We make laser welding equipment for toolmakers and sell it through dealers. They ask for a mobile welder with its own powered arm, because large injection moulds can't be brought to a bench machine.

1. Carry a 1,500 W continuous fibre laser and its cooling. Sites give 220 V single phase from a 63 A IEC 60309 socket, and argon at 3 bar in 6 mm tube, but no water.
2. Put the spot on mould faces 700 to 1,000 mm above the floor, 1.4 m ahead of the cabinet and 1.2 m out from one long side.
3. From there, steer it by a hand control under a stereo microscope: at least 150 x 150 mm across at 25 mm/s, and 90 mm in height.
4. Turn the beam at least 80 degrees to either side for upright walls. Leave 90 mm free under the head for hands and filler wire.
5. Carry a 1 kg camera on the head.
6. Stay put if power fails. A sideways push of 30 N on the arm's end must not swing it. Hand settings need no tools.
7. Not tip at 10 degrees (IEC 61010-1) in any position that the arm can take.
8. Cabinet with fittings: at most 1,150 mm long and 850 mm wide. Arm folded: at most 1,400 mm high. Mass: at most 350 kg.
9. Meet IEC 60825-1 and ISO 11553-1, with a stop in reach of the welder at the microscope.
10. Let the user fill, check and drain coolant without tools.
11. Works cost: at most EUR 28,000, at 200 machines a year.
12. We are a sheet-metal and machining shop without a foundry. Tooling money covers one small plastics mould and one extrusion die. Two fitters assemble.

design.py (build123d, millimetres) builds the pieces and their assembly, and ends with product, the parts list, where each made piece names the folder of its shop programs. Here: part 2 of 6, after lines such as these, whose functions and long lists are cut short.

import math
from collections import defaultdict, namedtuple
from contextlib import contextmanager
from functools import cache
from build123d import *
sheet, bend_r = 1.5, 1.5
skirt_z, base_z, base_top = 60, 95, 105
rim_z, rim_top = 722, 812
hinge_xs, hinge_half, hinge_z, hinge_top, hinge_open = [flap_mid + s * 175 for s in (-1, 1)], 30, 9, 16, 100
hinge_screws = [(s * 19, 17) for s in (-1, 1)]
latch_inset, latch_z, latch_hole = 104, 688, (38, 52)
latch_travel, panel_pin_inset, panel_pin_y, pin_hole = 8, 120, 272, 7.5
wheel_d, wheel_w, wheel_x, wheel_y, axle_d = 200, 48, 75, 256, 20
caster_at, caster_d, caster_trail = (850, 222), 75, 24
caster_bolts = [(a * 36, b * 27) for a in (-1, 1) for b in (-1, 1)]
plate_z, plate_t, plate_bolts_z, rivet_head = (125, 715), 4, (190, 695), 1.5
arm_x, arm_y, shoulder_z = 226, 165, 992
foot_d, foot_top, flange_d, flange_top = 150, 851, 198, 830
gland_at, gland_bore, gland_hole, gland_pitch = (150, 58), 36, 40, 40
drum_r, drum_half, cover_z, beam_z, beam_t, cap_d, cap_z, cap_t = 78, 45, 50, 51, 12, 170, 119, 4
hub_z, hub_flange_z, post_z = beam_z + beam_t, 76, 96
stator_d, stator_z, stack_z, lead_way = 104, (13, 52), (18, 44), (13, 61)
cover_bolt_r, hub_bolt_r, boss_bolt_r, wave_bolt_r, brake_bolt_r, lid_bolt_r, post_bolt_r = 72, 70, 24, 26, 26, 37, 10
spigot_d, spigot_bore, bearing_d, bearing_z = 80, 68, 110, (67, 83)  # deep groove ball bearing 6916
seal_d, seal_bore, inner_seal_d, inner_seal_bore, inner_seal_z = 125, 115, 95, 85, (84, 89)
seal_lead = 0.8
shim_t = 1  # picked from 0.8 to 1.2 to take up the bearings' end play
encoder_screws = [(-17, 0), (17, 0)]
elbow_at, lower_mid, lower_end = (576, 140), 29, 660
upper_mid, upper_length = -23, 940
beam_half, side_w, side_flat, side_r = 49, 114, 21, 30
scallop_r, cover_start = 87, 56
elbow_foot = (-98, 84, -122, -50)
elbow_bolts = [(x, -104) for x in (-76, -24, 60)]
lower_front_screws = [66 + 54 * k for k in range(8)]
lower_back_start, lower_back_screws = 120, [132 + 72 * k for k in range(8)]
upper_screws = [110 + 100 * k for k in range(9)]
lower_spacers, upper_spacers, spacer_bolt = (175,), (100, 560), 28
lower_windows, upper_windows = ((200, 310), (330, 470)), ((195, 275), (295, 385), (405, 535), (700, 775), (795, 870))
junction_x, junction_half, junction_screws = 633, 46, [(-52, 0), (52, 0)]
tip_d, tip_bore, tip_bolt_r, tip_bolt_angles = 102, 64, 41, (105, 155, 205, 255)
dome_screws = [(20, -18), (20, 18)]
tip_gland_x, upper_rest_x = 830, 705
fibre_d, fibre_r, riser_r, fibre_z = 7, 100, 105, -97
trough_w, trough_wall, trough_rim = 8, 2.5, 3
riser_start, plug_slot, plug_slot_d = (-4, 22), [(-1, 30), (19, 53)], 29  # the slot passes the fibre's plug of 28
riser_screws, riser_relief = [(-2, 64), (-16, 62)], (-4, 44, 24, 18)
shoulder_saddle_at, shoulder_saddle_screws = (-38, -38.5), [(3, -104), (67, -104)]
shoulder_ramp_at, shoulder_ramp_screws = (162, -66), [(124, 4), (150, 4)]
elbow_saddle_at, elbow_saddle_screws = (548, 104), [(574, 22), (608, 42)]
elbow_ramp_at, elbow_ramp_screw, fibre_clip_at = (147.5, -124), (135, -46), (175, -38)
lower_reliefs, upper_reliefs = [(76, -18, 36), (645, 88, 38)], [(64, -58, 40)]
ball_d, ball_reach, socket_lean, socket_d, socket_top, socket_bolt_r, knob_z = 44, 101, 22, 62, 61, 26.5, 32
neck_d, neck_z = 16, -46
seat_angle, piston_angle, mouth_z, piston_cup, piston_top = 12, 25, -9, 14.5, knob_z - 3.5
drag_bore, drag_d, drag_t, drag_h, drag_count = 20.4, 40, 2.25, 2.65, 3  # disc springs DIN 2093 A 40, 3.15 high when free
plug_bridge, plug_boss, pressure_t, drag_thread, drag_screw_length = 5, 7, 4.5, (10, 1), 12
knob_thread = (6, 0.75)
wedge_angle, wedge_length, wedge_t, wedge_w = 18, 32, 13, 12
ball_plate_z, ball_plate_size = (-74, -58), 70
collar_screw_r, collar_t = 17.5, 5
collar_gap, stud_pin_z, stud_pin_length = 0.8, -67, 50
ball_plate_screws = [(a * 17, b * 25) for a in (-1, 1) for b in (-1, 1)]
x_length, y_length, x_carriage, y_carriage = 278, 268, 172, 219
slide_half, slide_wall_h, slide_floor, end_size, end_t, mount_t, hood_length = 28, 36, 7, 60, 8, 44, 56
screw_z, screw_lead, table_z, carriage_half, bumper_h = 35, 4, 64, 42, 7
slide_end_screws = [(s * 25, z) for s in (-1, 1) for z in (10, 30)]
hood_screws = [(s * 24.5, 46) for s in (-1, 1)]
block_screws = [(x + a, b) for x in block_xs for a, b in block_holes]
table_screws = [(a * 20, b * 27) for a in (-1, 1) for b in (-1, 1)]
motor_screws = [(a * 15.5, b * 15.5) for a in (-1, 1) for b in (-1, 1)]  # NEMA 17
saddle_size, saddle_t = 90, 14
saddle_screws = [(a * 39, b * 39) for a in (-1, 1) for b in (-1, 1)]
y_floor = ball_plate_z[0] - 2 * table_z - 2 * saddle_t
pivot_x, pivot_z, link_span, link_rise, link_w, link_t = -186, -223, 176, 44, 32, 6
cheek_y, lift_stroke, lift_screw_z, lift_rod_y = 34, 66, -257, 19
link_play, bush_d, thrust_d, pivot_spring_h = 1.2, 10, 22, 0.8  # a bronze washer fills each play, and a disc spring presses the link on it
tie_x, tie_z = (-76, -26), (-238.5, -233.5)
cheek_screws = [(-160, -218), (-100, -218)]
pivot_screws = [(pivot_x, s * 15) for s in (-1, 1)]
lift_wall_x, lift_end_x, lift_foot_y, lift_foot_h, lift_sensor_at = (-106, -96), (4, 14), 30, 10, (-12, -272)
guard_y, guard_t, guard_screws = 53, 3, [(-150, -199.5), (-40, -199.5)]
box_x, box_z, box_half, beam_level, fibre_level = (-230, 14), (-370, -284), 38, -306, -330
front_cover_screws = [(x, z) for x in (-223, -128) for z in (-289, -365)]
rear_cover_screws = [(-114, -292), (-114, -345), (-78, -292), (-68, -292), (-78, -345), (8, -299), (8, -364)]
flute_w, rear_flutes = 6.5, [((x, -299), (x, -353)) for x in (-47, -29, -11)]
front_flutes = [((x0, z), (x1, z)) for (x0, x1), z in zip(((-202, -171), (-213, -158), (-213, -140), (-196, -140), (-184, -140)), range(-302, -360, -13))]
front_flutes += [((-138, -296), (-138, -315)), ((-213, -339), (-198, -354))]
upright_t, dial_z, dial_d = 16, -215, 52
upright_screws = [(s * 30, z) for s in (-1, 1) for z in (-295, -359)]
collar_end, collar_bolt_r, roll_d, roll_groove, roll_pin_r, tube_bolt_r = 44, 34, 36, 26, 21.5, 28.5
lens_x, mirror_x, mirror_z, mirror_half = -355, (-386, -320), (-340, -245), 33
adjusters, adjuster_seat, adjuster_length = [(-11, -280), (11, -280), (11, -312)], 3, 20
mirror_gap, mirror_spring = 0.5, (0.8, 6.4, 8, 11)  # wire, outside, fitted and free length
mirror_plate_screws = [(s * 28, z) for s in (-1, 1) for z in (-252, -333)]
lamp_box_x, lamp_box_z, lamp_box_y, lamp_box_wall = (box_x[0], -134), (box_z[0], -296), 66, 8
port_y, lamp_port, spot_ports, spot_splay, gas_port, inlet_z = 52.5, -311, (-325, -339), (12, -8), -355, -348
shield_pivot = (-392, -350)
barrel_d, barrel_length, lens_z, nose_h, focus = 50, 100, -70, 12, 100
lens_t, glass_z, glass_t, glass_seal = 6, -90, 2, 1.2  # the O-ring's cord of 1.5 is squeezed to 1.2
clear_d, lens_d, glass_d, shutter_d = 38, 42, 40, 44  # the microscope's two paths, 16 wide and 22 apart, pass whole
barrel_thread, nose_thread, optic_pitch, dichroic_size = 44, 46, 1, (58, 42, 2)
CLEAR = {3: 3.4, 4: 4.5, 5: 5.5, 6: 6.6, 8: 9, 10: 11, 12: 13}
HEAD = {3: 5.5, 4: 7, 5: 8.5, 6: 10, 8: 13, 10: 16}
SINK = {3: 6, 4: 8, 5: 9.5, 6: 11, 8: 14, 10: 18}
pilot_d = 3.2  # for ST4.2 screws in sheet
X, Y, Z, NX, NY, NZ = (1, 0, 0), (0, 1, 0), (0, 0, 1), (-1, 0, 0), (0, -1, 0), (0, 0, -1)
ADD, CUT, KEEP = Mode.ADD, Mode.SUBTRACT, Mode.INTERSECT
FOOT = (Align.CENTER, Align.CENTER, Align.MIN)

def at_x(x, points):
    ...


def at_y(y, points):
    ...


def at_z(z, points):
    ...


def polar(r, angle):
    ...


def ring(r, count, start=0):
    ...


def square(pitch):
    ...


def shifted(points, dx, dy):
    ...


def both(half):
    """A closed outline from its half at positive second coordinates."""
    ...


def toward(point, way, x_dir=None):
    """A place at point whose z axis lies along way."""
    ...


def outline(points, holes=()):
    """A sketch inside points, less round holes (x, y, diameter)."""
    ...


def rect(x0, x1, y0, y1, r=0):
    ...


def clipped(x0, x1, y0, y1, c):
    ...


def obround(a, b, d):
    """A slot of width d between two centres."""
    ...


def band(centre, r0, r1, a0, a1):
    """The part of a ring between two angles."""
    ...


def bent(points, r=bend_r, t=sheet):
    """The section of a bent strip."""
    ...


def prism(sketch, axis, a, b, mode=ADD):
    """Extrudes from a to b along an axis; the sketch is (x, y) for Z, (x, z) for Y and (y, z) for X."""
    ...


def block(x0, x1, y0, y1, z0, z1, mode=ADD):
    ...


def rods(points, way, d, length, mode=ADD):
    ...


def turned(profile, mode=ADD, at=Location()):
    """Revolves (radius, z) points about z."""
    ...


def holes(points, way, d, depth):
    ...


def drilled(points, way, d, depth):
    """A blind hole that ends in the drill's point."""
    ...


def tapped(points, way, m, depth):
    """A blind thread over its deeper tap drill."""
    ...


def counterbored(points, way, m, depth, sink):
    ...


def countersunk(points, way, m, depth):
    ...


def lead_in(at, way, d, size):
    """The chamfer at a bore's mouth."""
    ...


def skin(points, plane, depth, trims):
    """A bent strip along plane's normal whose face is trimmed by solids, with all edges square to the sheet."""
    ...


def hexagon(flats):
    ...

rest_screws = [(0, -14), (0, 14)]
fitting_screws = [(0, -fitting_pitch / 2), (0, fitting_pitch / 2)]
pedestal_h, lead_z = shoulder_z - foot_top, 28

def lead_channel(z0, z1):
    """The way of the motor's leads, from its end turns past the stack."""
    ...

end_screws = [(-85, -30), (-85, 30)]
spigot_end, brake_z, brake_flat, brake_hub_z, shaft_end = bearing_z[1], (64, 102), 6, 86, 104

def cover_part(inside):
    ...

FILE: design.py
@cache
def make_gear_cover():
    return cover_part([(spigot_bore / 2, 55)])


@cache
def make_motor_cover():
    with BuildPart() as p:
        add(cover_part([(spigot_bore / 2, brake_z[0]), (14, brake_z[0]), (14, 62), (15.99, 62), (15.99, 55.4), (16.4, 55)]))
        holes(at_z(brake_z[0], ring(brake_bolt_r, 3, 90)), NZ, 3, brake_z[0] - 55)
        tapped(at_z(spigot_end, ring(lid_bolt_r, 4, 45)), NZ, 3, 8)
        lead_channel(drum_half - 2.5, stack_z[1] + 4.5)
    return p.part


@cache
def make_rotor_shaft():
    with BuildPart() as p:
        turned([(0, -35), (7, -35), (7.505, -34.5), (7.505, -30), (8.5, -30), (8.5, -8), (9.5, -8), (9.99, -7.5), (9.99, 10), (31, 10), (31, 14), (22, 14), (22, stack_z[0] + 1), (19.98, stack_z[0] + 1), (19.98, 49.5), (19.5, 50),
                (11.5, 50), (11.5, 55), (10.005, 55), (10.005, 61.5), (9.5, 62), (6.98, 62), (6.98, shaft_end - 0.5), (6.5, shaft_end), (0, shaft_end)])
        holes(at_z(10, ring(wave_bolt_r, 4, 45)), Z, CLEAR[4], 4)
        block(brake_flat, 8, -8, 8, brake_hub_z, shaft_end, CUT)
    return p.part


@cache
def make_output_shaft():
    with BuildPart() as p:
        turned([(0, 36.5), (9.5, 36.5), (9.5, 35), (11.995, 35), (11.995, 30.4), (12.4, 30), (15.5, 30), (15.98, 30.5), (15.98, 42), (32, 42), (32, 85.5), (31.5, 86), (0, 86)])
        holes(at_z(42, ring(boss_bolt_r, 8)), Z, 10.5, 44)
    return p.part


def hub_part(inside):
    r, seat = seal_d / 2 - 0.05, bearing_d / 2 - 0.02
    with BuildPart() as p:
        turned([(seat + 0.5, 60), (r - 0.5, 60), (r, 60.5), (r, hub_z + shim_t), (77, hub_z + shim_t), (77, hub_flange_z - 1), (76, hub_flange_z), (62, hub_flange_z), (62, 88), (61, 89), *inside, (52, spigot_end + 1), (52, spigot_end), (seat, spigot_end), (seat, 60.5)])
        holes(at_z(hub_z, ring(hub_bolt_r, 8, 22.5)), Z, CLEAR[6], hub_flange_z - hub_z)
    return p.part


@cache
def make_hub_shim():
    with BuildPart() as p:
        rods([(0, 0, hub_z)], Z, 154, shim_t)
        holes([(0, 0, hub_z)], Z, seal_d + 0.5, shim_t)
        holes(at_z(hub_z, ring(hub_bolt_r, 8, 22.5)), Z, 7, shim_t)
    return p.part


@cache
def make_idle_hub():
    return hub_part([(inner_seal_d / 2, inner_seal_z[1]), (inner_seal_d / 2, inner_seal_z[0])])


@cache
def make_drive_hub():
    with BuildPart() as p:
        add(hub_part([(38, 89), (38, post_z - 1), (37, post_z), (0, post_z), (0, 86), (32.02, 86), (32.02, spigot_end + 1)]))
        holes(at_z(post_z, ring(boss_bolt_r, 8)), NZ, 10.5, 10)
        holes(at_z(post_z, ring(post_bolt_r, 4, 45)), NZ, 4, 10)
    return p.part


encoder_z, encoder_plug_y, lid_sink = cap_z - 7, -14, 12
lead_level = encoder_z - 5


@cache
def make_encoder_cover():
    """It houses the brake and the encoder, and carries the near cap."""
    with BuildPart() as p:
        turned([(32, spigot_end), (inner_seal_bore / 2, spigot_end), (inner_seal_bore / 2, cap_z - 2), (41.5, cap_z), (0, cap_z), (0, encoder_z), (32, encoder_z)])
        counterbored(at_z(cap_z, ring(lid_bolt_r, 4, 45)), NZ, 3, cap_z - spigot_end, lid_sink)
        holes(at_z(cap_z, ring(post_bolt_r, 4, 45)), NZ, 4, cap_z - encoder_z)
        holes(at_z(cap_z, encoder_screws), NZ, 3, cap_z - encoder_z)
        holes([(0, 0, lead_level)], NY, 9, 45)
    return p.part


@cache
def make_cap_post():
    with BuildPart() as p:
        turned([(0, post_z), (14.5, post_z), (15, post_z + 0.5), (15, cap_z - 0.5), (14.5, cap_z), (0, cap_z)])
        holes(at_z(post_z, ring(post_bolt_r, 4, 45)), Z, CLEAR[4], cap_z - post_z)
    return p.part


@cache
def make_joint_cap():
    with BuildPart() as p:
        rods([(0, 0, cap_z)], Z, cap_d, cap_t)
        holes(at_z(cap_z, ring(post_bolt_r, 4, 45)), Z, CLEAR[4], cap_t)
    return p.part


# ---------------------------------------------------------------- links
screw_row = beam_z + beam_t / 2
side_half = beam_half + sheet
tip_bolts = [polar(tip_bolt_r, a) for a in tip_bolt_angles]


def beam(mid, length, windows, spacers):
    rods([(0, 0, -beam_t / 2)], Z, 2 * drum_r, beam_t)
    block(0, length, mid - beam_half, mid + beam_half, -beam_t / 2, beam_t / 2)
    holes([(0, 0, -beam_t / 2)], Z, seal_d, beam_t)
    for s in (-1, 1):
        lead_in((0, 0, s * beam_t / 2), (0, 0, -s), seal_d, seal_lead)
    holes(at_z(-beam_t / 2, ring(hub_bolt_r, 8, 22.5)), Z, 6, beam_t)
    holes([(x, mid + s * spacer_bolt, -beam_t / 2) for x in spacers for s in (-1, 1)], Z, CLEAR[8], beam_t)
    for x0, x1 in windows:
        prism(rect(x0, x1, mid - 25, mid + 25, 20), Z, -beam_t / 2, beam_t / 2, CUT)


@cache
def make_lower_beam():
    with BuildPart() as p:
        beam(lower_mid, lower_end, lower_windows, lower_spacers)
        holes([(*elbow_at, -beam_t / 2)], Z, 2 * drum_r + 4, beam_t)
        holes(at_z(-beam_t / 2, shifted(elbow_bolts, *elbow_at)), Z, CLEAR[10], beam_t)
        holes(at_z(-beam_t / 2, shoulder_ramp_screws + elbow_saddle_screws), Z, 4, beam_t)
        tapped([(x, lower_mid + beam_half, 0) for x in lower_front_screws], NY, 4, 8)
        tapped([(x, lower_mid - beam_half, 0) for x in lower_back_screws], Y, 4, 8)
    return p.part


@cache
def make_upper_beam():
    with BuildPart() as p:
        rods([(upper_length, upper_mid, -beam_t / 2)], Z, 2 * beam_half, beam_t)
        beam(upper_mid, upper_length, upper_windows, upper_spacers)
        holes(at_z(-beam_t / 2, shifted(tip_bolts, upper_length, upper_mid)), Z, CLEAR[8], beam_t)
        holes(at_z(-beam_t / 2, shifted(dome_screws, upper_length, upper_mid)), Z, CLEAR[5], beam_t)
        holes(at_z(-beam_t / 2, [*shifted(junction_screws, junction_x, upper_mid), elbow_ramp_screw, fibre_clip_at]), Z, 4, beam_t)
        for s in (-1, 1):
            tapped([(x, upper_mid + s * beam_half, 0) for x in upper_screws], (0, -s, 0), 4, 8)
    return p.part


@cache
def make_link_spacer():
    with BuildPart() as p:
        block(-10, 10, -42, 42, -beam_z, beam_z)
        prism(rect(-17, 17, -36, 36, 12), X, -10, 10, CUT)
        for s in (-1, 1):
            tapped([(0, y, s * beam_z) for y in (-spacer_bolt, spacer_bolt)], (0, 0, -s), 8, 15)
    return p.part


side_line = [(beam_z, -side_half), (side_w - side_half + side_flat, -side_half, side_r), (side_w, -side_flat, side_r), (side_w, side_flat, side_r), (side_w - side_half + side_flat, side_half, side_r), (beam_z, side_half)]


def side_cover(side, mid, end, joints, rows, reliefs=()):
    """The rounded cover of one side of a link; it is the cable duct, and is scalloped round the joints. reliefs: (x, y, radius) round the fibre's guides."""
    plane = Plane(origin=(cover_start, mid, 0), x_dir=(0, 0, side), z_dir=X)
    with BuildPart() as p:
        trims = [*((x, y, scallop_r) for x, y in joints), *reliefs]
        skin(side_line, plane, end - cover_start, [Solid.make_cylinder(r, 300, Plane((x, y, -150))) for x, y, r in trims])
        for s, row in zip((-1, 1), rows):
            holes([(x, mid + s * side_half, side * screw_row) for x in row], (0, -s, 0), CLEAR[4], sheet)
    return p.part


@cache
def make_near_lower_side():
    return side_cover(1, lower_mid, lower_end, [(0, 0), elbow_at], (lower_back_screws, lower_front_screws))


@cache
def make_far_lower_side():
    return side_cover(-1, lower_mid, lower_end, [(0, 0), elbow_at], (lower_back_screws, lower_front_screws), lower_reliefs)


@cache
def make_near_upper_side():
    return side_cover(1, upper_mid, upper_length - 0.3, [(0, 0)], (upper_screws, upper_screws))


@cache
def make_far_upper_side():
    return side_cover(-1, upper_mid, upper_length - 0.3, [(0, 0)], (upper_screws, upper_screws), upper_reliefs)


def flat_cover(x0, x1, row):
    prism(rect(x0, x1, -hub_z - 2, hub_z + 2, 2), Z, 0, sheet)
    holes([(x, s * screw_row, 0) for x in row for s in (-1, 1)], Z, CLEAR[4], sheet)


@cache
def make_lower_front_cover():
    with BuildPart() as p:
        flat_cover(cover_start, elbow_at[0] + elbow_foot[0] - 1, lower_front_screws)
    return p.part


@cache
def make_lower_back_cover():
    with BuildPart() as p:
        flat_cover(lower_back_start, lower_end, lower_back_screws)
    return p.part


@cache
def make_upper_top_cover():
    with BuildPart() as p:
        flat_cover(cover_start, upper_length - 15, upper_screws)
    return p.part


tip_glands = [(tip_gland_x, s * 25.5) for s in (-1, 1)]


@cache
def make_upper_bottom_cover():
    with BuildPart() as p:
        flat_cover(scallop_r, upper_length - 21, upper_screws)
        holes(at_z(0, tip_glands), Z, gland_hole, sheet)
        holes(at_z(0, [q for at in tip_glands for q in shifted(square(gland_pitch), *at)] + shifted(rest_screws, upper_rest_x, 0)), Z, pilot_d, sheet)
    return p.part


@cache
def make_link_end():
    half = [(-side_half, side_w - side_half + side_flat, side_r), (-side_flat, side_w, side_r), (side_flat, side_w, side_r), (side_half, side_w - side_half + side_flat, side_r)]
    with BuildPart() as p:
        prism(outline(both(half)), X, 0, sheet)
        holes(at_x(0, shifted(end_screws, elbow_at[1] - lower_mid, 0)), X, CLEAR[4], sheet)
    return p.part


socket_bolts = ring(socket_bolt_r, 4, 45)
socket_seat = ball_reach - socket_top


@cache
def make_tip_drum():
    """Its y axis points at the ball."""
    r = tip_d / 2
    with BuildPart() as p:
        turned([(tip_bore / 2, -beam_z), (r - 0.5, -beam_z), (r, 0.5 - beam_z), (r, beam_z - 0.5), (r - 0.5, beam_z), (tip_bore / 2, beam_z)])
        holes([(0, socket_seat, 0)], Y, socket_d + 0.2, 15)
        holes(at_y(-r, socket_bolts), Y, CLEAR[5], tip_d)
        holes(at_y(-r, socket_bolts), Y, SINK[6], r + socket_seat - 6)
        holes([(0, 0, 0)], Y, drag_thread[0], r)
        holes([(0, 0, 0)], NY, 12, r)  # a long key reaches the drag screw
        for s in (-1, 1):
            tapped([(*polar(tip_bolt_r, a + socket_lean), s * beam_z) for a in tip_bolt_angles], (0, 0, -s), 8, 15)
    return p.part


dome_z, dome_wall, dome_draft = beam_z + 0.3, 2.5, math.tan(math.radians(1))


def dome_body(wall):
    """The dome's outside, or with a wall its inside; its skirt is thinner beside the beam."""
    r, w = side_half + 1 - wall, side_w - side_half + side_flat - 0.4 * wall
    skirt = [(beam_half + 0.6, dome_z), (beam_half + 0.35, hub_z + 0.3), (r - 0.2, hub_z + 0.3)] if wall else [(r, dome_z)]
    with BuildPart() as p:
        turned([(0, dome_z), *skirt, (r - (w - dome_z) * dome_draft, w, side_r + sheet - wall), (side_flat - 0.4 * wall, side_w - wall, side_r + sheet - wall), (0, side_w - wall)])
    return p.part


@cache
def make_tip_dome():
    r, lean = side_half + 2, (side_w - dome_z) * dome_draft
    with BuildPart() as p:
        for x, y in dome_screws:
            turned([(1.95, hub_z), (4.8, hub_z), (5.25, side_w), (1.5, side_w)], at=Pos(x, y, 0))
        add(dome_body(dome_wall / 2), mode=KEEP)
        add(dome_body(0) - dome_body(dome_wall))
        prism(outline([(-r, dome_z), (0, dome_z), (lean, side_w), (-r, side_w)]), Y, -r, r, CUT)
    return p.part


# ---------------------------------------------------------------- the fibre's guides
# It rises through the swivel in an S, and crosses each joint between the far hub and its cap, on a saddle and then a ramp.
# Their centres stay two radii apart over the joint's whole range, so that pulled taut it still bends no tighter than fibre_r.
riser_end = Vector(shoulder_saddle_at[0] + fibre_r, -fibre_z)
riser_run = riser_end - Vector(*riser_start)
riser_angle = math.degrees(math.acos(1 - riser_run.length / 2 / riser_r))
riser_top = shoulder_z + shoulder_saddle_at[1]
riser_foot = riser_top - 2 * polar(riser_r, riser_angle)[1]
riser_way = riser_run.normalized()
low_bend = Plane(origin=Vector(*riser_start, riser_foot) + riser_way * riser_r, x_dir=-riser_way, z_dir=(-riser_way).cross(Vector(Z)))
high_bend = Plane(origin=riser_end + Vector(0, 0, riser_top) - riser_way * riser_r, x_dir=riser_way, z_dir=riser_way.cross(Vector(NZ)))
shoulder_frame = toward((0, 0, shoulder_z), NY)
trough_half, web_z, boss_clear = trough_w / 2 + trough_wall, fibre_z + trough_w / 2, 77


def trough(plane, r, angles, mode=ADD):
    """A trough about plane's z axis, open outward; with CUT, its groove."""
    floor = r - fibre_d / 2
    if mode == ADD:
        extrude(plane * band((0, 0), floor - trough_rim, r + trough_rim, *angles), amount=trough_half, both=True)
    else:
        extrude(plane * band((0, 0), floor, r + 2 * trough_rim, angles[0] - 3, angles[1] + 3), amount=trough_w / 2, both=True, mode=CUT)


@cache
def make_fibre_riser():
    angles = (0, riser_angle - 4)
    with BuildPart() as p:
        trough(low_bend, riser_r, angles)
        prism(outline([(-22, 56, 3), (22, 54.5), (25, 60, 3), (5, 70, 3), (-22, 68, 3)]), Z, foot_top, foot_top + 3)
        trough(low_bend, riser_r, angles, CUT)
        holes(at_z(foot_top, riser_screws), Z, CLEAR[4], 3)
    return p.part


@cache
def make_shoulder_saddle():
    """Its leg is screwed to the pedestal, and its web rides round the drive hub's boss."""
    leg, seat = Plane(shoulder_frame.inverse() * Location(high_bend)), Plane((*shoulder_saddle_at, fibre_z))
    leg_angles, seat_angles, pad_y = (0, riser_angle - 4), (0, 95), shoulder_saddle_screws[0][1]
    with BuildPart() as p:
        extrude(leg * band((0, 0), 50, riser_r - 5, 26, leg_angles[1]), amount=3, both=True)
        block(-drum_r, drum_r, -2 * pedestal_h, 0, -cover_z, cover_z, CUT)
        holes([(0, 0, -side_w)], Z, 2 * drum_r + 8, side_w)
        prism(rect(-4, 74, pad_y - 12, pad_y + 10, 3), Z, -cover_z - 4, -cover_z)
        trough(leg, riser_r, leg_angles)
        trough(seat, fibre_r, seat_angles)
        prism(band(shoulder_saddle_at, 40, fibre_r - fibre_d / 2, *seat_angles), Z, web_z - trough_wall, web_z + trough_wall)
        rods([(0, 0, web_z - trough_wall)], Z, boss_clear + 14, 2 * trough_wall)
        trough(leg, riser_r, leg_angles, CUT)
        trough(seat, fibre_r, seat_angles, CUT)
        holes([(0, 0, -side_w)], Z, boss_clear, side_w)
        holes(at_z(-cover_z, shoulder_saddle_screws), NZ, CLEAR[4], 4)
    return p.part


@cache
def make_elbow_saddle():
    seat, angles = Plane((*elbow_saddle_at, fibre_z)), (-90, 106)
    with BuildPart() as p:
        prism(band(elbow_saddle_at, 28, fibre_r - fibre_d / 2, *angles), Z, web_z - trough_wall, web_z + trough_wall)
        rods([(*elbow_at, web_z - trough_wall)], Z, boss_clear + 14, 2 * trough_wall)
        rods(at_z(-hub_z, elbow_saddle_screws), NZ, 12, -hub_z - web_z)
        trough(seat, fibre_r, angles)
        trough(seat, fibre_r, angles, CUT)
        holes([(*elbow_at, -side_w)], Z, boss_clear, side_w)
        holes(at_z(-hub_z, elbow_saddle_screws), NZ, CLEAR[4], side_w)
    return p.part


def ramp(centre, start, wall_start):
    """A band under the fibre, and its wall down to the beam."""
    floor = fibre_r - fibre_d / 2
    prism(band(centre, floor - 5, floor, 85, start), Z, fibre_z - 9, fibre_z + 9)
    prism(band(centre, floor - 5, floor, 85, wall_start), Z, fibre_z, -hub_z)


@cache
def make_shoulder_ramp():
    (x0, y), (x1, _) = shoulder_ramp_screws
    with BuildPart() as p:
        prism(rect(x0 - 7, x1 + 10, y - 7, y + 30, 3), Z, -hub_z - 4, -hub_z)
        rods([(*shoulder_ramp_at, -side_w)], Z, 2 * fibre_r - fibre_d - 2, side_w, KEEP)
        ramp(shoulder_ramp_at, 158, 135)
        holes(at_z(-hub_z, shoulder_ramp_screws), NZ, CLEAR[4], 4)
    return p.part


clip_z = fibre_z + 4.5


@cache
def make_elbow_ramp():
    """The clip on its post is the one place where the arm holds the fibre fast."""
    with BuildPart() as p:
        prism(outline([(122, -53, 3), (fibre_clip_at[0] + 7, -46, 3), (fibre_clip_at[0] + 7, -31, 3), (122, -33, 3)]), Z, -hub_z - 4, -hub_z)
        ramp(elbow_ramp_at, 130, 105)
        rods([(*fibre_clip_at, clip_z)], Z, 12, -hub_z - clip_z)
        holes(at_z(-hub_z, [fibre_clip_at]), NZ, CLEAR[4], -hub_z - clip_z)
        holes(at_z(-hub_z, [elbow_ramp_screw]), NZ, CLEAR[4], 4)
    return p.part


# ---------------------------------------------------------------- ball joint
# Three disc springs press plug and piston on the ball with 5 kN, set by the screw in the tip drum. That drag of 83 N m carries the head
#   however it is tilted, for with the camera it asks 60 at most. The knob drives one wedge under the other and lifts the plug against the springs:
#   one and a half turns and 1.7 N m raise the force to 6 kN, and the ball then holds 100 N m. Ball and seat are induction hardened and ground.
socket_bore, wedge_slope = ball_d + 0.6, math.tan(math.radians(wedge_angle))
wedge_rest = math.sqrt(socket_bore ** 2 - wedge_w ** 2) / 2 - 0.03
wedge_top = piston_top + 2 * wedge_t - (wedge_rest + wedge_length / 2) * wedge_slope
plug_top = wedge_top + plug_bridge
pressure_z = plug_top + drag_count * drag_h


@cache
def make_ball_socket():
    r, cone = socket_bore / 2, math.radians(seat_angle)
    seat = lambda z: ball_d / 2 / math.cos(cone) + z * math.tan(cone)
    with BuildPart() as p:
        turned([(seat(mouth_z), mouth_z), (24.5, mouth_z), (socket_d / 2, 2), (socket_d / 2, socket_top - 0.5), (socket_d / 2 - 0.5, socket_top), (r + 0.5, socket_top), (r, socket_top - 0.5), (r, (r - seat(0)) / math.tan(cone))])
        tapped(at_z(socket_top, socket_bolts), NZ, 5, 11)
        holes([(socket_d / 2, 0, knob_z)], NX, knob_thread[0], 12)
    return p.part


@cache
def make_ball_stud():
    r, end = neck_d / 2, ball_plate_z[0] + 1.2
    with BuildPart() as p:
        Sphere(ball_d / 2)
        turned([(0, -15), (r, -15), (r, end + 1.2), (r - 1.2, end), (0, end)])
        holes([(-r, 0, stud_pin_z)], X, 5.98, neck_d)
    return p.part


@cache
def make_ball_piston():
    r, cone = socket_bore / 2 - 0.05, math.radians(piston_angle)
    cup = lambda q: (ball_d / 2 - q * math.cos(cone)) / math.sin(cone)
    rim = cup(20.5)
    with BuildPart() as p:
        turned([(0, rim + piston_cup), (8, rim + piston_cup), (17, cup(17)), (20.5, rim), (r - 0.5, rim), (r, rim + 0.5), (r, piston_top - 0.5), (r - 0.5, piston_top), (0, piston_top)])
    return p.part


@cache
def make_ball_wedge():
    """Its flat side lies on z = 0, and its thick end at x = 0."""
    with BuildPart() as p:
        prism(outline([(0, 0), (0, wedge_t), (-wedge_length, wedge_t - wedge_length * wedge_slope), (-wedge_length, 0)]), Y, -wedge_w / 2, wedge_w / 2)
    return p.part


@cache
def make_ball_plug():
    """It stands on the piston until the wedges lift it; its boss guides the springs, and stops them short of flat."""
    r, boss = socket_bore / 2 - 0.05, drag_bore / 2 - 0.2
    with BuildPart() as p:
        turned([(0, piston_top), (r - 0.5, piston_top), (r, piston_top + 0.5), (r, plug_top), (boss, plug_top), (boss, plug_top + plug_boss), (0, plug_top + plug_boss)])
        block(-r, r, -wedge_w / 2 - 0.1, wedge_w / 2 + 0.1, piston_top, wedge_top, CUT)
    return p.part


@cache
def make_pressure_disc():
    r = socket_bore / 2 - 0.05
    with BuildPart() as p:
        turned([(0, 0), (r, 0), (r, pressure_t - 0.5), (r - 0.5, pressure_t), (0, pressure_t)])
    return p.part

@cache
def make_ball_knob():
    """Along z from the socket's axis; its small tip keeps the friction on the wedge low."""
    tip, r = wedge_length / 2, knob_thread[0] / 2
    with BuildPart() as p:
        turned([(0, tip), (1.5, tip), (1.5, tip + 1), (r, tip + 2.5), (r, 33), (r - 0.5, 33), (r - 0.5, 35), (18, 35), (19, 36), (19, 64), (17, 66), (12, 66), (12, 65), (0, 65)])
        tapped([(0, 0, 65)], NZ, 5, 10)
    return p.part


collar_z, collar_screws = ball_plate_z[1] + collar_gap, ring(collar_screw_r, 4, 45)


@cache
def make_stud_collar():
    """The jam nut of the ball plate; four screws draw it toward the plate across a gap, and so take the play out of the thread."""
    r = neck_d / 2
    with BuildPart() as p:
        turned([(r, collar_z), (22, collar_z), (22, collar_z + collar_t), (13, collar_z + collar_t), (12, collar_z + collar_t + 1), (12, neck_z - 0.5), (11.5, neck_z), (r, neck_z)])
        holes(at_z(collar_z, collar_screws), Z, CLEAR[5], collar_t)
    return p.part


@cache
def make_ball_plate():
    """A cross pin, reamed through plate and stud together, carries the head's turning."""
    h = ball_plate_size / 2
    with BuildPart() as p:
        prism(clipped(-h, h, -h, h, 2), Z, *ball_plate_z)
        holes([(0, 0, ball_plate_z[1])], NZ, neck_d, 16)
        counterbored(at_z(ball_plate_z[1], ball_plate_screws), NZ, 5, 16, 6)
        tapped(at_z(ball_plate_z[1], collar_screws), NZ, 5, 11.5)
        holes([(-h, 0, stud_pin_z)], X, 5.98, ball_plate_size)
    return p.part


# ---------------------------------------------------------------- slides: x along the travel, z up from the back
def rail_holes(length):
    return [(length / 2 + d, 0) for d in range(-100, 101, 40)]


slide_wall = [(slide_half - 1, 0), (slide_half, 1), (slide_half, 21), (slide_half - 1.5, 21), (slide_half - 1.5, 24), (slide_half, 24), (slide_half, slide_wall_h - 1), (slide_half - 1, slide_wall_h),
              (slide_half - 6, slide_wall_h), (slide_half - 6, slide_floor)]
slide_section = slide_wall + [(-y, z) for y, z in reversed(slide_wall)]


def slide_body(length):
    prism(outline(slide_section), X, 0, length)
    holes(at_z(0, rail_holes(length)), Z, 4, slide_floor)
    tapped(at_x(0, slide_end_screws), X, 3, 9)
    tapped(at_x(length, slide_end_screws), NX, 3, 9)


@cache
def make_x_slide_body():
    with BuildPart() as p:
        slide_body(x_length)
        holes([(x_carriage + y, x, 0) for x, y in ball_plate_screws], Z, 5, slide_floor)
    return p.part


@cache
def make_y_slide_body():
    with BuildPart() as p:
        slide_body(y_length)
        for s in (-1, 1):
            holes([(x + y_carriage, s * slide_half, z - y_floor) for x, z in cheek_screws], (0, -s, 0), 4, 6)
            drilled([(pivot_x + y_carriage, s * slide_half, pivot_z - y_floor)], (0, -s, 0), 7, 1.5)  # clears the pivot screw's tip
        holes([(x + y_carriage, slide_half, z - y_floor) for x, z in guard_screws], NY, 4, 6)
    return p.part


def strip_screws(length):
    return [(x, s * 7) for x in (-end_t / 2, length + 6) for s in (-1, 1)]


def slide_strip(length):
    with BuildPart() as p:
        prism(rect(-end_t, length + 14, -21, 21, 1), Z, end_size, end_size + 2)
        holes(at_z(end_size, strip_screws(length)), Z, CLEAR[3], 2)
    return p.part


@cache
def make_x_slide_strip():
    return slide_strip(x_length)


@cache
def make_y_slide_strip():
    return slide_strip(y_length)


keeper_screws = [(s * 14.5, screw_z) for s in (-1, 1)]  # their washers hold the thrust bearing in
bumper_at, sensor_at, sensor_length = (-24, 44), (15, 43), 16  # the switch faces the steel flange of the nut


def end_outline():
    return clipped(-end_size / 2, end_size / 2, 0, end_size, 5)


@cache
def make_slide_end():
    with BuildPart() as p:
        prism(end_outline(), X, -end_t, 0)
        holes([(0, 0, screw_z)], NX, 16.02, 6)  # the bearing floats here, on a wave spring
        holes(at_x(-end_t, slide_end_screws), X, CLEAR[3], end_t)
        for y, z in slide_end_screws:
            prism(obround((y, z), (2 * y, z), 6.5), X, -end_t, 3 - end_t, CUT)
        holes(at_x(0, [sensor_at]), NX, 5, end_t)
        tapped(at_z(end_size, [q for q in strip_screws(0) if q[0] < 0]), NZ, 3, 6)
    return p.part


@cache
def make_motor_mount():
    with BuildPart() as p:
        prism(end_outline(), X, 0, mount_t)
        holes([(0, 0, screw_z)], X, 21.99, 14)
        holes([(0, 0, screw_z)], X, 18, mount_t)
        holes([(mount_t, 0, screw_z)], NX, 22.05, mount_t - 17)
        counterbored(at_x(0, shifted(motor_screws, 0, screw_z)), X, 3, mount_t, 18.5)
        counterbored(at_x(mount_t, slide_end_screws), NX, 3, mount_t, 21.5)
        tapped(at_x(mount_t, hood_screws), NX, 3, 9)
        tapped(at_x(0, keeper_screws), X, 4, 8)
        tapped(at_z(end_size, [q for q in strip_screws(0) if q[0] > 0]), NZ, 3, 6)
        holes([(24, 0, end_size)], NZ, 9, end_size - screw_z - 8)  # reaches the coupling's screws
    return p.part


@cache
def make_motor_hood():
    h = end_size / 2
    with BuildPart() as p:
        prism(rect(-h, h, 0, end_size, 4), X, 0, hood_length)
        prism(rect(2 - h, h - 2, 2, end_size - 2, 2), X, 0, hood_length, CUT)
    return p.part


hood_lead = (0, 8)


@cache
def make_hood_plate():
    with BuildPart() as p:
        prism(rect(-end_size / 2, end_size / 2, 0, end_size, 4), X, 0, 3)
        holes(at_x(0, hood_screws), X, CLEAR[3], 3)
        holes(at_x(0, [hood_lead]), X, 8, 3)
    return p.part


nut_screws, block_sink, block_thread = [(-15, screw_z), (15, screw_z)], 2, 3.6


@cache
def make_carriage():
    half = [(20, 21), (20, 38), (32, 38), (32, table_z), (22, table_z), (22, 50)]
    with BuildPart() as p:
        prism(outline(half + [(-y, z) for y, z in reversed(half)]), X, -carriage_half, carriage_half)
        holes([(-carriage_half, 0, screw_z)], X, 22.25, 2 * carriage_half)
        counterbored(at_z(50, block_screws), NZ, 3, 29, block_sink)
        tapped(at_z(table_z, table_screws), NZ, 4, 8)
        tapped(at_x(-carriage_half, nut_screws), X, 3, 7)
    return p.part


def saddle(corner_d):
    h = saddle_size / 2
    with BuildPart() as p:
        prism(clipped(-h, h, -h, h, 2), Z, 0, saddle_t)
        counterbored(at_z(saddle_t, table_screws), NZ, 4, saddle_t, 5)
        holes(at_z(0, saddle_screws), Z, corner_d, saddle_t)
        holes([(0, 0, 0)], Z, 40, saddle_t)
    return p.part


@cache
def make_upper_saddle():
    return saddle(CLEAR[4])


@cache
def make_lower_saddle():
    return saddle(4)


# ---------------------------------------------------------------- scissor lift
slider_x, low_pivot_z = pivot_x + link_span, pivot_z - link_rise
inner_y = cheek_y + link_play
outer_y = inner_y + link_t + link_play


def lift_link(bores):
    """A dog-leg link about its middle pivot; bores: first end, middle, second end."""
    a, b, w = link_span / 2, link_rise / 2, link_w / 2
    lean = w * math.tan(math.radians(22.5))
    half = [(-a - w, b - w, w), (-b - lean, b - w, 8), (b - lean, -b - w, 24), (a + w, -b - w, w)]
    with BuildPart() as p:
        prism(outline(half + [(-x, -y, r) for x, y, r in half]), Z, -link_t / 2, link_t / 2)
        for (x, y), d in zip(((-a, b), (0, 0), (a, -b)), bores):
            holes([(x, y, -link_t / 2)], Z, d, link_t)
        with Locations(toward((-a, b, 0), NX, Z)):
            Cylinder(1.5, w + 1, align=FOOT, mode=CUT)
    return p.part


@cache
def make_outer_lift_link():
    return lift_link((bush_d, bush_d, bush_d))


@cache
def make_inner_lift_link():
    return lift_link((bush_d, 6, 7.97))


@cache
def make_link_tie():
    """Welded between the inner links, it makes one frame of them."""
    with BuildPart() as p:
        prism(rect(*tie_x, -inner_y, inner_y), Z, *tie_z)
    return p.part


@cache
def make_thrust_washer():
    with BuildPart() as p:
        prism(Face(Wire.make_circle(thrust_d / 2), [Wire.make_circle(4.15)]), Z, 0, link_play)
    return p.part


@cache
def make_lift_cheek():
    t = (cheek_y - slide_half) / 2
    with BuildPart() as p:
        prism(rect(pivot_x - 14, slider_x + 14, pivot_z - 10, pivot_z + 13, 3), Y, -t, t)
        prism(rect(slider_x - lift_stroke - 4.03, slider_x + 4.03, pivot_z - 4.03, pivot_z + 4.03, 4.03), Y, -t, t, CUT)
        holes([(pivot_x, -t, pivot_z)], Y, 6, 2 * t)
        for s in (-1, 1):
            countersunk(at_y(s * t, cheek_screws), (0, -s, 0), 4, 2 * t)
    return p.part


@cache
def make_lift_guard():
    with BuildPart() as p:
        prism(outline([(-185, -194, 4), (5, -194, 4), (5, -280, 6), (-70, -280, 10), (-110, -250, 10), (-185, -250, 6)]), Y, guard_y, guard_y + guard_t)
        holes(at_y(guard_y, guard_screws), Y, CLEAR[4], guard_t)
    return p.part


@cache
def make_pivot_spacer():
    with BuildPart() as p:
        turned([(4.05, 0), (thrust_d / 2, 0), (thrust_d / 2, outer_y - cheek_y), (4.05, outer_y - cheek_y)])
    return p.part


lift_rods, lift_bearing_x = [(s * lift_rod_y, lift_screw_z) for s in (-1, 1)], lift_end_x[1] - 2
lift_screw_end = lift_bearing_x + 14 - lift_wall_x[0]
lift_nut_screws = [(0, lift_screw_z + s * 8.5) for s in (-1, 1)]


def lift_feet(span):
    return [(sum(span) / 2, s * lift_foot_y) for s in (-1, 1)]


@cache
def make_lift_pivot():
    """Its arms pass the motor and take the screw's thrust from the wall."""
    top, wall = low_pivot_z + 12, lift_wall_x[0]
    with BuildPart() as p:
        prism(outline(both([(pivot_x - 16, cheek_y), (wall, cheek_y), (wall, 22), (pivot_x + 16, 22, 6.5)])), Z, box_z[1], top)
        counterbored(at_z(top, pivot_screws), NZ, 4, top - box_z[1], 11)
        for s in (-1, 1):
            tapped([(pivot_x, s * cheek_y, low_pivot_z)], (0, -s, 0), 6, 8)
    return p.part


def lift_stand(span, top):
    z = box_z[1] + lift_foot_h
    half = [(cheek_y, box_z[1]), (cheek_y, z), (24.5, z, 2.6), (24.5, top, 3)]
    prism(outline(half + [(-q[0], *q[1:]) for q in reversed(half)]), X, *span)
    holes(at_z(box_z[1], lift_feet(span)), Z, CLEAR[3], lift_foot_h)


@cache
def make_lift_wall():
    with BuildPart() as p:
        lift_stand(lift_wall_x, lift_screw_z + 21)
        holes([(lift_wall_x[1], 0, lift_screw_z)], NX, 22.05, 10)
        counterbored(at_x(lift_wall_x[1], shifted(motor_screws, 0, lift_screw_z)), NX, 3, 10, 4)
        holes(at_x(lift_wall_x[1], lift_rods), NX, 8.02, 5)
    return p.part


@cache
def make_lift_end():
    """The screw hangs in a thrust bearing on its outer face; the two rods prop it against the wall."""
    with BuildPart() as p:
        lift_stand(lift_end_x, lift_screw_z + 12)
        holes(at_x(lift_end_x[0], lift_rods), X, 8.02, 5)
        holes([(lift_end_x[0], 0, lift_screw_z)], X, 6.5, 10)
        holes([(lift_end_x[1], 0, lift_screw_z)], NX, 14.25, lift_end_x[1] - lift_bearing_x)
        holes(at_x(lift_end_x[0], [lift_sensor_at]), X, 5, 10)
    return p.part


@cache
def make_lift_slider():
    w = outer_y - link_play
    with BuildPart() as p:
        prism(clipped(-w, w, box_z[1] + 5, lift_screw_z + 13, 2), X, -12, 12)
        holes(at_x(-12, lift_rods), X, 8.03, 24)
        holes([(-12, 0, lift_screw_z)], X, 10.3, 24)
        counterbored(at_x(12, lift_nut_screws), NX, 3, 24, 2.5)
        for s in (-1, 1):
            tapped([(0, s * w, low_pivot_z)], (0, -s, 0), 6, 8)
    return p.part


# ---------------------------------------------------------------- optics
box_side = [(box_x[0], box_z[1]), (box_x[0], box_z[0]), (-122, box_z[0]), (-122, -352, 6.5), (-92, -352, 6.5), (-70, box_z[0]), (box_x[1], box_z[0]), (box_x[1], box_z[1])]
pocket_y = 28
scanner_screws, collimator_screws = [(-202, -345), (-148, -345)], [(-60, -353), (-8, -353)]
scanner_lead, collimator_lead, water_ports, water_y = (-175, -345), (-36, -308), [(-54, -335), (-14, -322)], 46
lamp_box_screws = [(x, z) for x in (lamp_box_x[0] + 5, lamp_box_x[1] - 5) for z in (lamp_box_z[0] + 5, lamp_box_z[1] - 5)]


@cache
def make_optics_box():
    with BuildPart() as p:
        prism(outline(box_side), Y, -box_half, box_half)
        prism(rect(-216, -134, -361, -293, 10.5), Y, -box_half, pocket_y, CUT)
        prism(rect(-71, 2, -362, -297, 10.5), Y, -box_half, pocket_y, CUT)
        holes([(box_x[0], 0, beam_level)], X, 20, 30)
        holes([(box_x[1], 0, fibre_level)], NX, 24, 14)
        holes([(0, 0, fibre_level)], NX, 20, 140)
        tapped(at_x(box_x[0], upright_screws), X, 4, 8)
        tapped(at_y(-box_half, front_cover_screws + rear_cover_screws), Y, 3, 6)
        holes(at_y(box_half, scanner_screws + collimator_screws), NY, CLEAR[4], box_half - pocket_y)
        holes(at_y(box_half, [scanner_lead, collimator_lead]), NY, 7, box_half - pocket_y)
        holes(at_y(box_half, water_ports), NY, 9.5, box_half - pocket_y)
        holes(at_z(box_z[1], pivot_screws), NZ, 4, 9)
        tapped(at_z(box_z[1], lift_feet(lift_wall_x) + lift_feet(lift_end_x)), NZ, 3, 7)
        tapped(at_y(box_half, lamp_box_screws), NY, 3, 6)
    return p.part


@cache
def make_lamp_box():
    """Carries the three goosenecks and the gas hose, and covers the scanner's lead."""
    (x0, x1), (z0, z1) = lamp_box_x, lamp_box_z
    with BuildPart() as p:
        prism(rect(x0, x1, z0, z1), Y, box_half, lamp_box_y)
        prism(rect(x0 + lamp_box_wall, x1 - lamp_box_wall, z0 + 4, z1 - 4, 6.5), Y, box_half, lamp_box_y - 3, CUT)
        counterbored(at_y(lamp_box_y, lamp_box_screws), NY, 3, lamp_box_y - box_half, 3)
        for d, levels in ((6, [lamp_port]), (5, spot_ports), (8, [gas_port])):
            holes([(x0, port_y, z) for z in levels], X, d, lamp_box_wall)
        holes([(x1, port_y, inlet_z)], NX, 20, lamp_box_wall)
    return p.part


@cache
def make_front_box_cover():
    with BuildPart() as p:
        prism(rect(box_x[0], -122, *box_z, 2), Y, -box_half - 3, -box_half)
        countersunk(at_y(-box_half - 3, front_cover_screws), Y, 3, 3)
        for ends in front_flutes:
            prism(obround(*ends, flute_w), Y, -box_half - 3, -box_half - 2.4, CUT)
    return p.part


@cache
def make_rear_box_cover():
    with BuildPart() as p:
        prism(outline([(-121.5, box_z[1]), (-121.5, -352), *box_side[4:]]), Y, -box_half - 3, -box_half)
        countersunk(at_y(-box_half - 3, rear_cover_screws), Y, 3, 3)
        for field in (rect(-108, -84, -340, -297, flute_w / 2), *(obround(*ends, flute_w) for ends in rear_flutes)):
            prism(field, Y, -box_half - 3, -box_half - 2.4, CUT)
    return p.part


upright_x = box_x[0] - upright_t
collar_bolts = ring(collar_bolt_r, 4, 45)
dial_screws = [(s * 14, dial_z) for s in (-1, 1)]


@cache
def make_upright():
    w = box_half + 3
    with BuildPart() as p:
        prism(outline([(-w, box_z[0], 2), (w, box_z[0], 2), (w, box_z[1], 20), (24.5, dial_z + 28, 27), (-24.5, dial_z + 28, 27), (-w, box_z[1], 20)]), X, upright_x, box_x[0])
        holes([(upright_x, 0, beam_level)], X, 20, upright_t)
        holes([(upright_x, 0, beam_level)], X, 44.04, 2.5)
        counterbored(at_x(upright_x, upright_screws), X, 4, upright_t, 7)
        tapped(at_x(upright_x, shifted(collar_bolts, 0, beam_level)), X, 4, 9)
        counterbored(at_x(box_x[0], dial_screws), NX, 3, upright_t, 4)
    return p.part


@cache
def make_roll_collar():
    """Along z from the upright's face; x is up."""
    r, w = roll_d / 2, 2.1
    with BuildPart() as p:
        turned([(r, -2), (21.5, -2), (22, -1.5), (22, 0), (40, 0), (40, 7), (39, 8), (28, 8), (28, collar_end - 0.5), (27.5, collar_end), (r + 0.5, collar_end), (r, collar_end - 0.5)])
        holes(at_z(0, collar_bolts), Z, CLEAR[4], 8)
        for s in (-1, 1):
            holes([(s * 28, 0, roll_groove)], (-s, 0, 0), 5, 12)
        arc = [Edge.make_three_point_arc((0, q), (-q, 0), (0, -q)) for q in (roll_pin_r - w, roll_pin_r + w)]
        ends = [Edge.make_three_point_arc((0, s * (roll_pin_r - w)), (w, s * roll_pin_r), (0, s * (roll_pin_r + w))) for s in (-1, 1)]
        prism(Face(Wire(arc + ends)), Z, collar_end - 4, collar_end, CUT)
    return p.part


tube_end, shutter_z = upright_x - mirror_x[1], mirror_z[1] - 14
tube_bolts = ring(tube_bolt_r, 4, 45)
scope_z, scope_screws = mirror_z[1] - 4, (NY, X, Y)


@cache
def make_beam_tube():
    r = roll_d / 2 - 0.05
    with BuildPart() as p:
        turned([(12, 10), (r - 0.5, 10), (r, 10.5), (r, roll_groove - 3), (16, roll_groove - 3), (16, roll_groove + 3), (r, roll_groove + 3), (r, collar_end), (25, collar_end), (25, tube_end - 6), (33, tube_end - 6), (33, tube_end),
                (17.48, tube_end), (17.48, tube_end + 1.5), (17, tube_end + 2), (12, tube_end + 2)])
        holes(at_z(tube_end - 6, tube_bolts), Z, CLEAR[3], 6)
        drilled([(-roll_pin_r, 0, collar_end)], Z, 3.97, 11)
    return p.part


@cache
def make_mirror_block():
    with BuildPart() as p:
        block(*mirror_x, -mirror_half, mirror_half, *mirror_z)
        prism(rect(-24, 24, -332, -268, 8.5), X, mirror_x[0], mirror_x[1] - 12, CUT)
        holes([(lens_x, 0, mirror_z[0])], Z, barrel_thread, 12)
        holes([(lens_x, 0, mirror_z[1])], NZ, 50.05, 8)
        holes([(lens_x, 0, shutter_z)], Z, shutter_d + 0.1, 14)
        holes([(lens_x, 0, mirror_z[1])], NZ, clear_d, 25)
        holes([(mirror_x[1], 0, beam_level)], NX, 35, 2.5)
        holes([(mirror_x[1], 0, beam_level)], NX, 24, 14)
        tapped(at_x(mirror_x[1], shifted(tube_bolts, 0, beam_level)), NX, 3, 7)
        tapped(at_x(mirror_x[0], mirror_plate_screws), X, 3, 6)
        for way in scope_screws:
            holes([(lens_x, 0, scope_z)], way, 4, 40)
        holes([(lens_x, mirror_half, shutter_z + 3)], NY, 3.4, mirror_half)
    return p.part


@cache
def make_mirror_plate():
    x, (px, pz) = mirror_x[0], shield_pivot
    with BuildPart() as p:
        block(x - 4, x, -mirror_half, mirror_half, *mirror_z)
        for s in (-1, 1):
            block(px - 6, x, s * 25, s * mirror_half, pz - 6, mirror_z[0] + 1)
            holes([(px, s * mirror_half, pz)], (0, -s, 0), 4.3, 8)
        countersunk(at_x(x - 4, mirror_plate_screws), X, 3, 4)
        holes(at_x(x - 4, adjusters), X, 4.2, 4)
    return p.part


@cache
def make_mirror_spring():
    wire, d, fitted, _ = mirror_spring
    with BuildPart() as p:
        turned([(d / 2 - wire, 0), (d / 2, 0), (d / 2, fitted), (d / 2 - wire, fitted)])
    return p.part


shield_screws = [(-12, 0), (12, 0)]


@cache
def make_shield_bar():
    with BuildPart() as p:
        block(-5, 5, -24.96, 24.96, -5, 5)
        holes(at_x(-5, shield_screws), X, 3, 10)
        for s in (-1, 1):
            tapped([(0, s * 24.96, 0)], (0, -s, 0), 4, 7.5)
    return p.part


@cache
def make_shield():
    half = [(24, 5, 2), (24, -10), (30, -10, 2), (30, -105, 3)]
    with BuildPart() as p:
        prism(outline(half + [(-q[0], *q[1:]) for q in reversed(half)]), X, -8, -5)
        holes(at_x(-8, shield_screws), X, CLEAR[3], 3)
    return p.part


@cache
def make_lens_barrel():
    r, end, bore, thread_r, nose = barrel_d / 2, -barrel_length, clear_d / 2, barrel_thread / 2, nose_thread / 2
    with BuildPart() as p:
        turned([(bore, 8), (thread_r - 0.7, 8), (thread_r, 7.3), (thread_r, 2), (thread_r - 0.8, 2), (thread_r - 0.8, 0), (r - 0.5, 0), (r, -0.5), (r, end + 0.5), (r - 0.5, end), (nose, end), (nose, end + 10),
                (nose - 0.5, end + 10), (nose - 0.5, end + 13), (thread_r, end + 13), (thread_r, lens_z - 5), (thread_r - 0.5, lens_z - 5), (thread_r - 0.5, lens_z - 3), (lens_d / 2 + 0.05, lens_z - 3),
                (lens_d / 2 + 0.05, lens_z), (bore, lens_z)])
    return p.part


@cache
def make_lens_spacer():
    """The lens's own retaining ring, with holes for a pin spanner; the cover glass seats on its end."""
    length, bore, r = lens_z - lens_t - glass_z - glass_t, clear_d / 2, barrel_thread / 2
    with BuildPart() as p:
        turned([(bore, 0), (r - 0.7, 0), (r - 0.7, 3), (r, 3), (r, length - 0.7), (r - 0.7, length), (bore, length)])
        drilled(at_z(0, ring(bore + 1.15, 2)), Z, 1.2, 2.5)
    return p.part


@cache
def make_nose_ring():
    """The cover glass lies in it on an O-ring, and comes out with it."""
    floor, r, seat, bore = glass_z + barrel_length - glass_seal, nose_thread / 2, glass_d / 2 + 0.1, glass_d / 2 - 2
    with BuildPart() as p:
        turned([(bore, floor), (seat, floor), (seat, 11.5), (r - 0.8, 11.5), (r - 0.8, 9.5), (r, 8.7), (r, 2), (r - 0.8, 2), (r - 0.8, 0), (28, 0), (29, -1), (29, -8), (26, -nose_h), (bore + 3, -nose_h), (bore, -6)])
    return p.part


@cache
def make_gas_nozzle():
    with BuildPart() as p:
        turned([(2.75, 0), (5.5, 0), (6, 0.5), (6, 42), (5, 50), (4, 50), (4, 40), (3.5, 40), (3.5, 38), (2.75, 38)])
    return p.part


@cache
def make_nozzle_tip():
    with BuildPart() as p:
        turned([(2.25, 1), (3.4, 1), (4, 1.6), (4, 8), (3.3, 8), (3.3, 10), (5, 10), (5, 30), (3, 52), (2.25, 52)])
    return p.part


# ---------------------------------------------------------------- standard parts
@cache
def make_cap_screw(d, length):
    r = HEAD[d] / 2
    with BuildPart() as p:
        turned([(0, -length), (d / 2 - 0.3, -length), (d / 2, 0.3 - length), (d / 2, 0), (r, 0), (r, 0.9 * d), (r - 0.1 * d, d), (0, d)])
        prism(hexagon(0.8 * d), Z, 0.45 * d, d, CUT)
    return p.part


@cache
def make_button_screw(d, length):
    with BuildPart() as p:
        turned([(0, -length), (d / 2 - 0.3, -length), (d / 2, 0.3 - length), (d / 2, 0), (0.95 * d, 0), (0.95 * d, 0.1 * d), (0.72 * d, 0.38 * d), (0.4 * d, 0.55 * d), (0, 0.55 * d)])
        prism(hexagon(0.62 * d), Z, 0.2 * d, 0.55 * d, CUT)
    return p.part


@cache
def make_flat_screw(d, length):
    with BuildPart() as p:
        turned([(0, -length), (d / 2 - 0.3, -length), (d / 2, 0.3 - length), (d / 2, -0.62 * d), (1.12 * d, 0), (0, 0)])
        prism(hexagon(0.62 * d), Z, -0.4 * d, 0, CUT)
    return p.part


@cache
def make_tapping_screw(d, length):
    with BuildPart() as p:
        turned([(0, -length), (0.1 * d, -length), (d / 2, 0.8 * d - length), (d / 2, 0), (0.95 * d, 0), (0.95 * d, 0.48 * d), (0.62 * d, 0.8 * d), (0, 0.8 * d)])
        block(-0.45 * d, 0.45 * d, -0.4, 0.4, 0.4 * d, d, CUT)
        block(-0.4, 0.4, -0.45 * d, 0.45 * d, 0.4 * d, d, CUT)
    return p.part


@cache
def make_dowel(d, length):
    with BuildPart() as p:
        turned([(0, 0), (0.4 * d, 0), (d / 2, 0.1 * d), (d / 2, length - 0.1 * d), (0.4 * d, length), (0, length)])
    return p.part


@cache
def make_set_screw(d, length):
    return lathed([(0, -length), (0.4 * d, -length), (d / 2, 0.1 * d - length), (d / 2, 0), (0, 0)])


def sleeve(bore, d, z0, z1):
    with BuildPart() as p:
        turned([(bore / 2, z0), (d / 2, z0), (d / 2, z1), (bore / 2, z1)])
    return p.part


def disc_spring(bore, d, t, h):
    """It stands on its outer edge."""
    return lathed([(bore / 2, h - t), (d / 2, 0), (d / 2, t), (bore / 2, h)])


def nut(d, flats, h):
    with BuildPart() as p:
        prism(hexagon(flats), Z, 0, h)
        holes([(0, 0, 0)], Z, d, h)
    return p.part


def lathed(profile):
    with BuildPart() as p:
        turned(profile)
    return p.part


def thumb_screw(d, length, head_d, head_h, neck=0):
    return lathed([(0, -length), (d / 2, -length), (d / 2, 0), *([(d, 0), (d, neck)] if neck else []), (head_d / 2, neck), (head_d / 2, neck + head_h - 1), (head_d / 2 - 1, neck + head_h), (0, neck + head_h)])


def gland(d, flats):
    with BuildPart() as p:
        turned([(0.33 * d, -8), (d / 2, -8), (d / 2, 0), (0.47 * d, 0), (0.47 * d, 20), (0.47 * d, 25), (0.33 * d, 25)])
        prism(hexagon(flats), Z, 0, 3.5)
        turned([(0.4 * d, 5.5), (0.56 * flats, 5.5), (0.56 * flats, 20), (0.47 * d, 25), (0.4 * d, 25)])
        holes([(0, 0, -8)], Z, 0.66 * d, 33)
    return p.part


def grommet(bore, hole, wall):
    """Its groove lies between z = 0 and the wall's thickness."""
    r, lip = hole / 2, hole / 2 + 1.5
    return lathed([(bore / 2, -1.5), (lip, -1.5, 1), (lip, 0), (r, 0), (r, wall), (lip, wall), (lip, wall + 1.5, 1), (bore / 2, wall + 1.5)])


def pivot_screw(shoulder):
    with BuildPart() as p:
        turned([(0, -5.8), (3, -5.8), (3, 0), (3.985, 0), (3.985, shoulder), (6, shoulder), (6, shoulder + 2), (5.5, shoulder + 2.5), (0, shoulder + 2.5)])
        prism(hexagon(4), Z, shoulder - 0.5, shoulder + 2.5, CUT)
    return p.part


def make_rest_bolt():
    with BuildPart() as p:
        rods([(0, 0, 0)], NZ, 8, 30)
        prism(hexagon(13), Z, 0, 5.3)
    return p.part


def make_eye_bolt():
    with BuildPart() as p:
        turned([(0, -20.5), (6, -20.5), (6, 0), (15, 0), (15, 3), (9, 10), (0, 10)])
        with Locations(Location((0, 0, 26), (90, 0, 0))):
            Torus(21, 6)
    return p.part


def make_rivet_nut():
    return lathed([(3, -16), (4.51, -16), (4.51, -rivet_head), (6.5, -rivet_head), (6.5, 0), (3.3, 0), (3.3, -8), (3, -8)])


def make_earth_tab():
    with BuildPart() as p:
        rods([(0, 0, 0)], Z, 8, 1)
        block(-3.15, 3.15, -0.4, 0.4, 0, 11)
    return p.part


# ---------------------------------------------------------------- bought units of the cabinet
def make_wheel():
    r, w = wheel_d / 2, wheel_w / 2
    with BuildPart() as p:
        turned([(axle_d / 2, -w), (20, -w), (22, -4), (r - 24, -4), (r - 22, 2 - w), (r - 15, 2 - w), (r - 15, -w), (r, -w, 14), (r, w, 14), (r - 15, w), (r - 15, w - 2), (r - 22, w - 2), (r - 24, 4), (22, 4), (20, w), (axle_d / 2, w)])
        with PolarLocations(48, 6, 15):
            Box(60, 5, wheel_w - 14)
    return p.part


def make_caster_plate():
    """Under the base plate at z = 0."""
    with BuildPart() as p:
        prism(rect(-46, 46, -36, 36, 8), Z, -3, 0)
        holes(at_z(0, caster_bolts), NZ, 9, 3)
        rods([(0, 0, -3)], NZ, 54, 4)
        rods([(0, 0, -3)], NZ, 20, 13)
    return p.part


def make_caster_fork():
    hub = caster_d / 2 - base_z
    with BuildPart() as p:
        add(sleeve(20.06, 54, -16, -7.03))
        for s in (-1, 1):
            prism(outline([(-18, -14), (caster_trail - 8, hub - 10, 6), (caster_trail + 12, hub - 10, 6), (22, -14)]), Y, s * 16.1, s * 19)
        rods([(caster_trail, -21, hub)], Y, 10, 42)
        prism(rect(caster_trail - 24, caster_trail + 24, hub - 6, hub + 8, 3), Y, -23, -21)  # the brake's rocker
        block(caster_trail - 21, caster_trail + 21, -29, -21, hub + 6, hub + 8)
    return p.part


def make_caster_wheel():
    return lathed([(5.03, -16), (caster_d / 2, -16, 6), (caster_d / 2, 16, 6), (5.03, 16)])


def make_door_lock():
    with BuildPart() as p:
        turned([(0, -30), (3, -30), (3, -19), (9.5, -19), (9.5, 0), (13, 0), (13, 2), (10.5, 5), (0, 5)])
        block(-1, 1, -5, 5, 1, 5, CUT)
    return p.part


latch_half = latch_hole[0] / 2 - 0.1, latch_hole[1] / 2 - 0.1


def make_panel_latch():
    """Its flange lies on the panel at z = 0; y is up."""
    w, h = latch_half
    with BuildPart() as p:
        prism(rect(-w - 3, w + 3, -h - 3, h + 3, 3), Z, 0, 2)
        prism(outline([(h, 0), (-h, 0), (-h, -2), (3 - h, -14), (h, -14)]), X, -w, w)
        for s in (-1, 1):
            prism(outline([(s * w, -sheet - 0.05), (s * (w + 0.7), -sheet - 0.05), (s * w, -6)]), Y, -10, 10)
        block(-14, 14, -12 - latch_travel, 20, -11, 2, CUT)
        block(-9.05, 9.05, 20, h, -7.05, -3.45, CUT)
    return p.part


def make_latch_slider():
    """Its tongue stands behind the rim."""
    edge = rim_z - latch_z
    with BuildPart() as p:
        block(-13.95, 13.95, -12, 20, -10.97, 1)
        block(-11, 11, -9, 4, -8, 1, CUT)
        prism(outline([(20, -3.5), (edge - 1, -3.5), (edge, -1.7), (edge + 4, -1.7), (edge + 6, -3), (edge + 6, -7), (20, -7)]), X, -9, 9)
    return p.part


def make_lid_handle():
    with BuildPart() as p:
        prism(rect(-50, 50, -28, 28, 4), Z, 0, 2)
        prism(bent([(44, -20), (44, 22), (-44, 22), (-44, -20)], 2, 7), Z, 2, 9)
        holes([(b, a, 0) for a, b in fitting_screws], Z, 4.5, 2)
    return p.part


def hinge_leaf(knuckles):
    """One leaf of a torque hinge along x; the inner edges of the two leaves meet when it is open."""
    edge = (hinge_top - hinge_z) / math.tan(math.radians(90 - hinge_open / 2))
    with BuildPart() as p:
        prism(outline([(0.5, 0), (25, 0), (25, hinge_top, 3), (edge, hinge_top), (0.5, hinge_z)]), X, -hinge_half, hinge_half)
        holes([(-hinge_half, 0, hinge_z)], X, 16.6, 2 * hinge_half)
        for x0, x1 in knuckles:
            rods([(x0, 0, hinge_z)], X, 16, x1 - x0)
            block(x0, x1, 0.5, 10, 0, hinge_z)
        holes(at_z(0, hinge_screws), Z, 4.5, hinge_top)
        holes(at_z(2, hinge_screws), Z, 9, hinge_top)
    return p.part


def make_hinge_leaf():
    with BuildPart() as p:
        add(hinge_leaf([(-hinge_half, -15), (15, hinge_half)]))
        rods([(-hinge_half, 0, hinge_z)], X, 6, 2 * hinge_half)
    return p.part


def make_flap_leaf():
    with BuildPart() as p:
        add(hinge_leaf([(-14.95, 14.95)]))
        holes([(-hinge_half, 0, hinge_z)], X, 6.04, 2 * hinge_half)
    return p.part
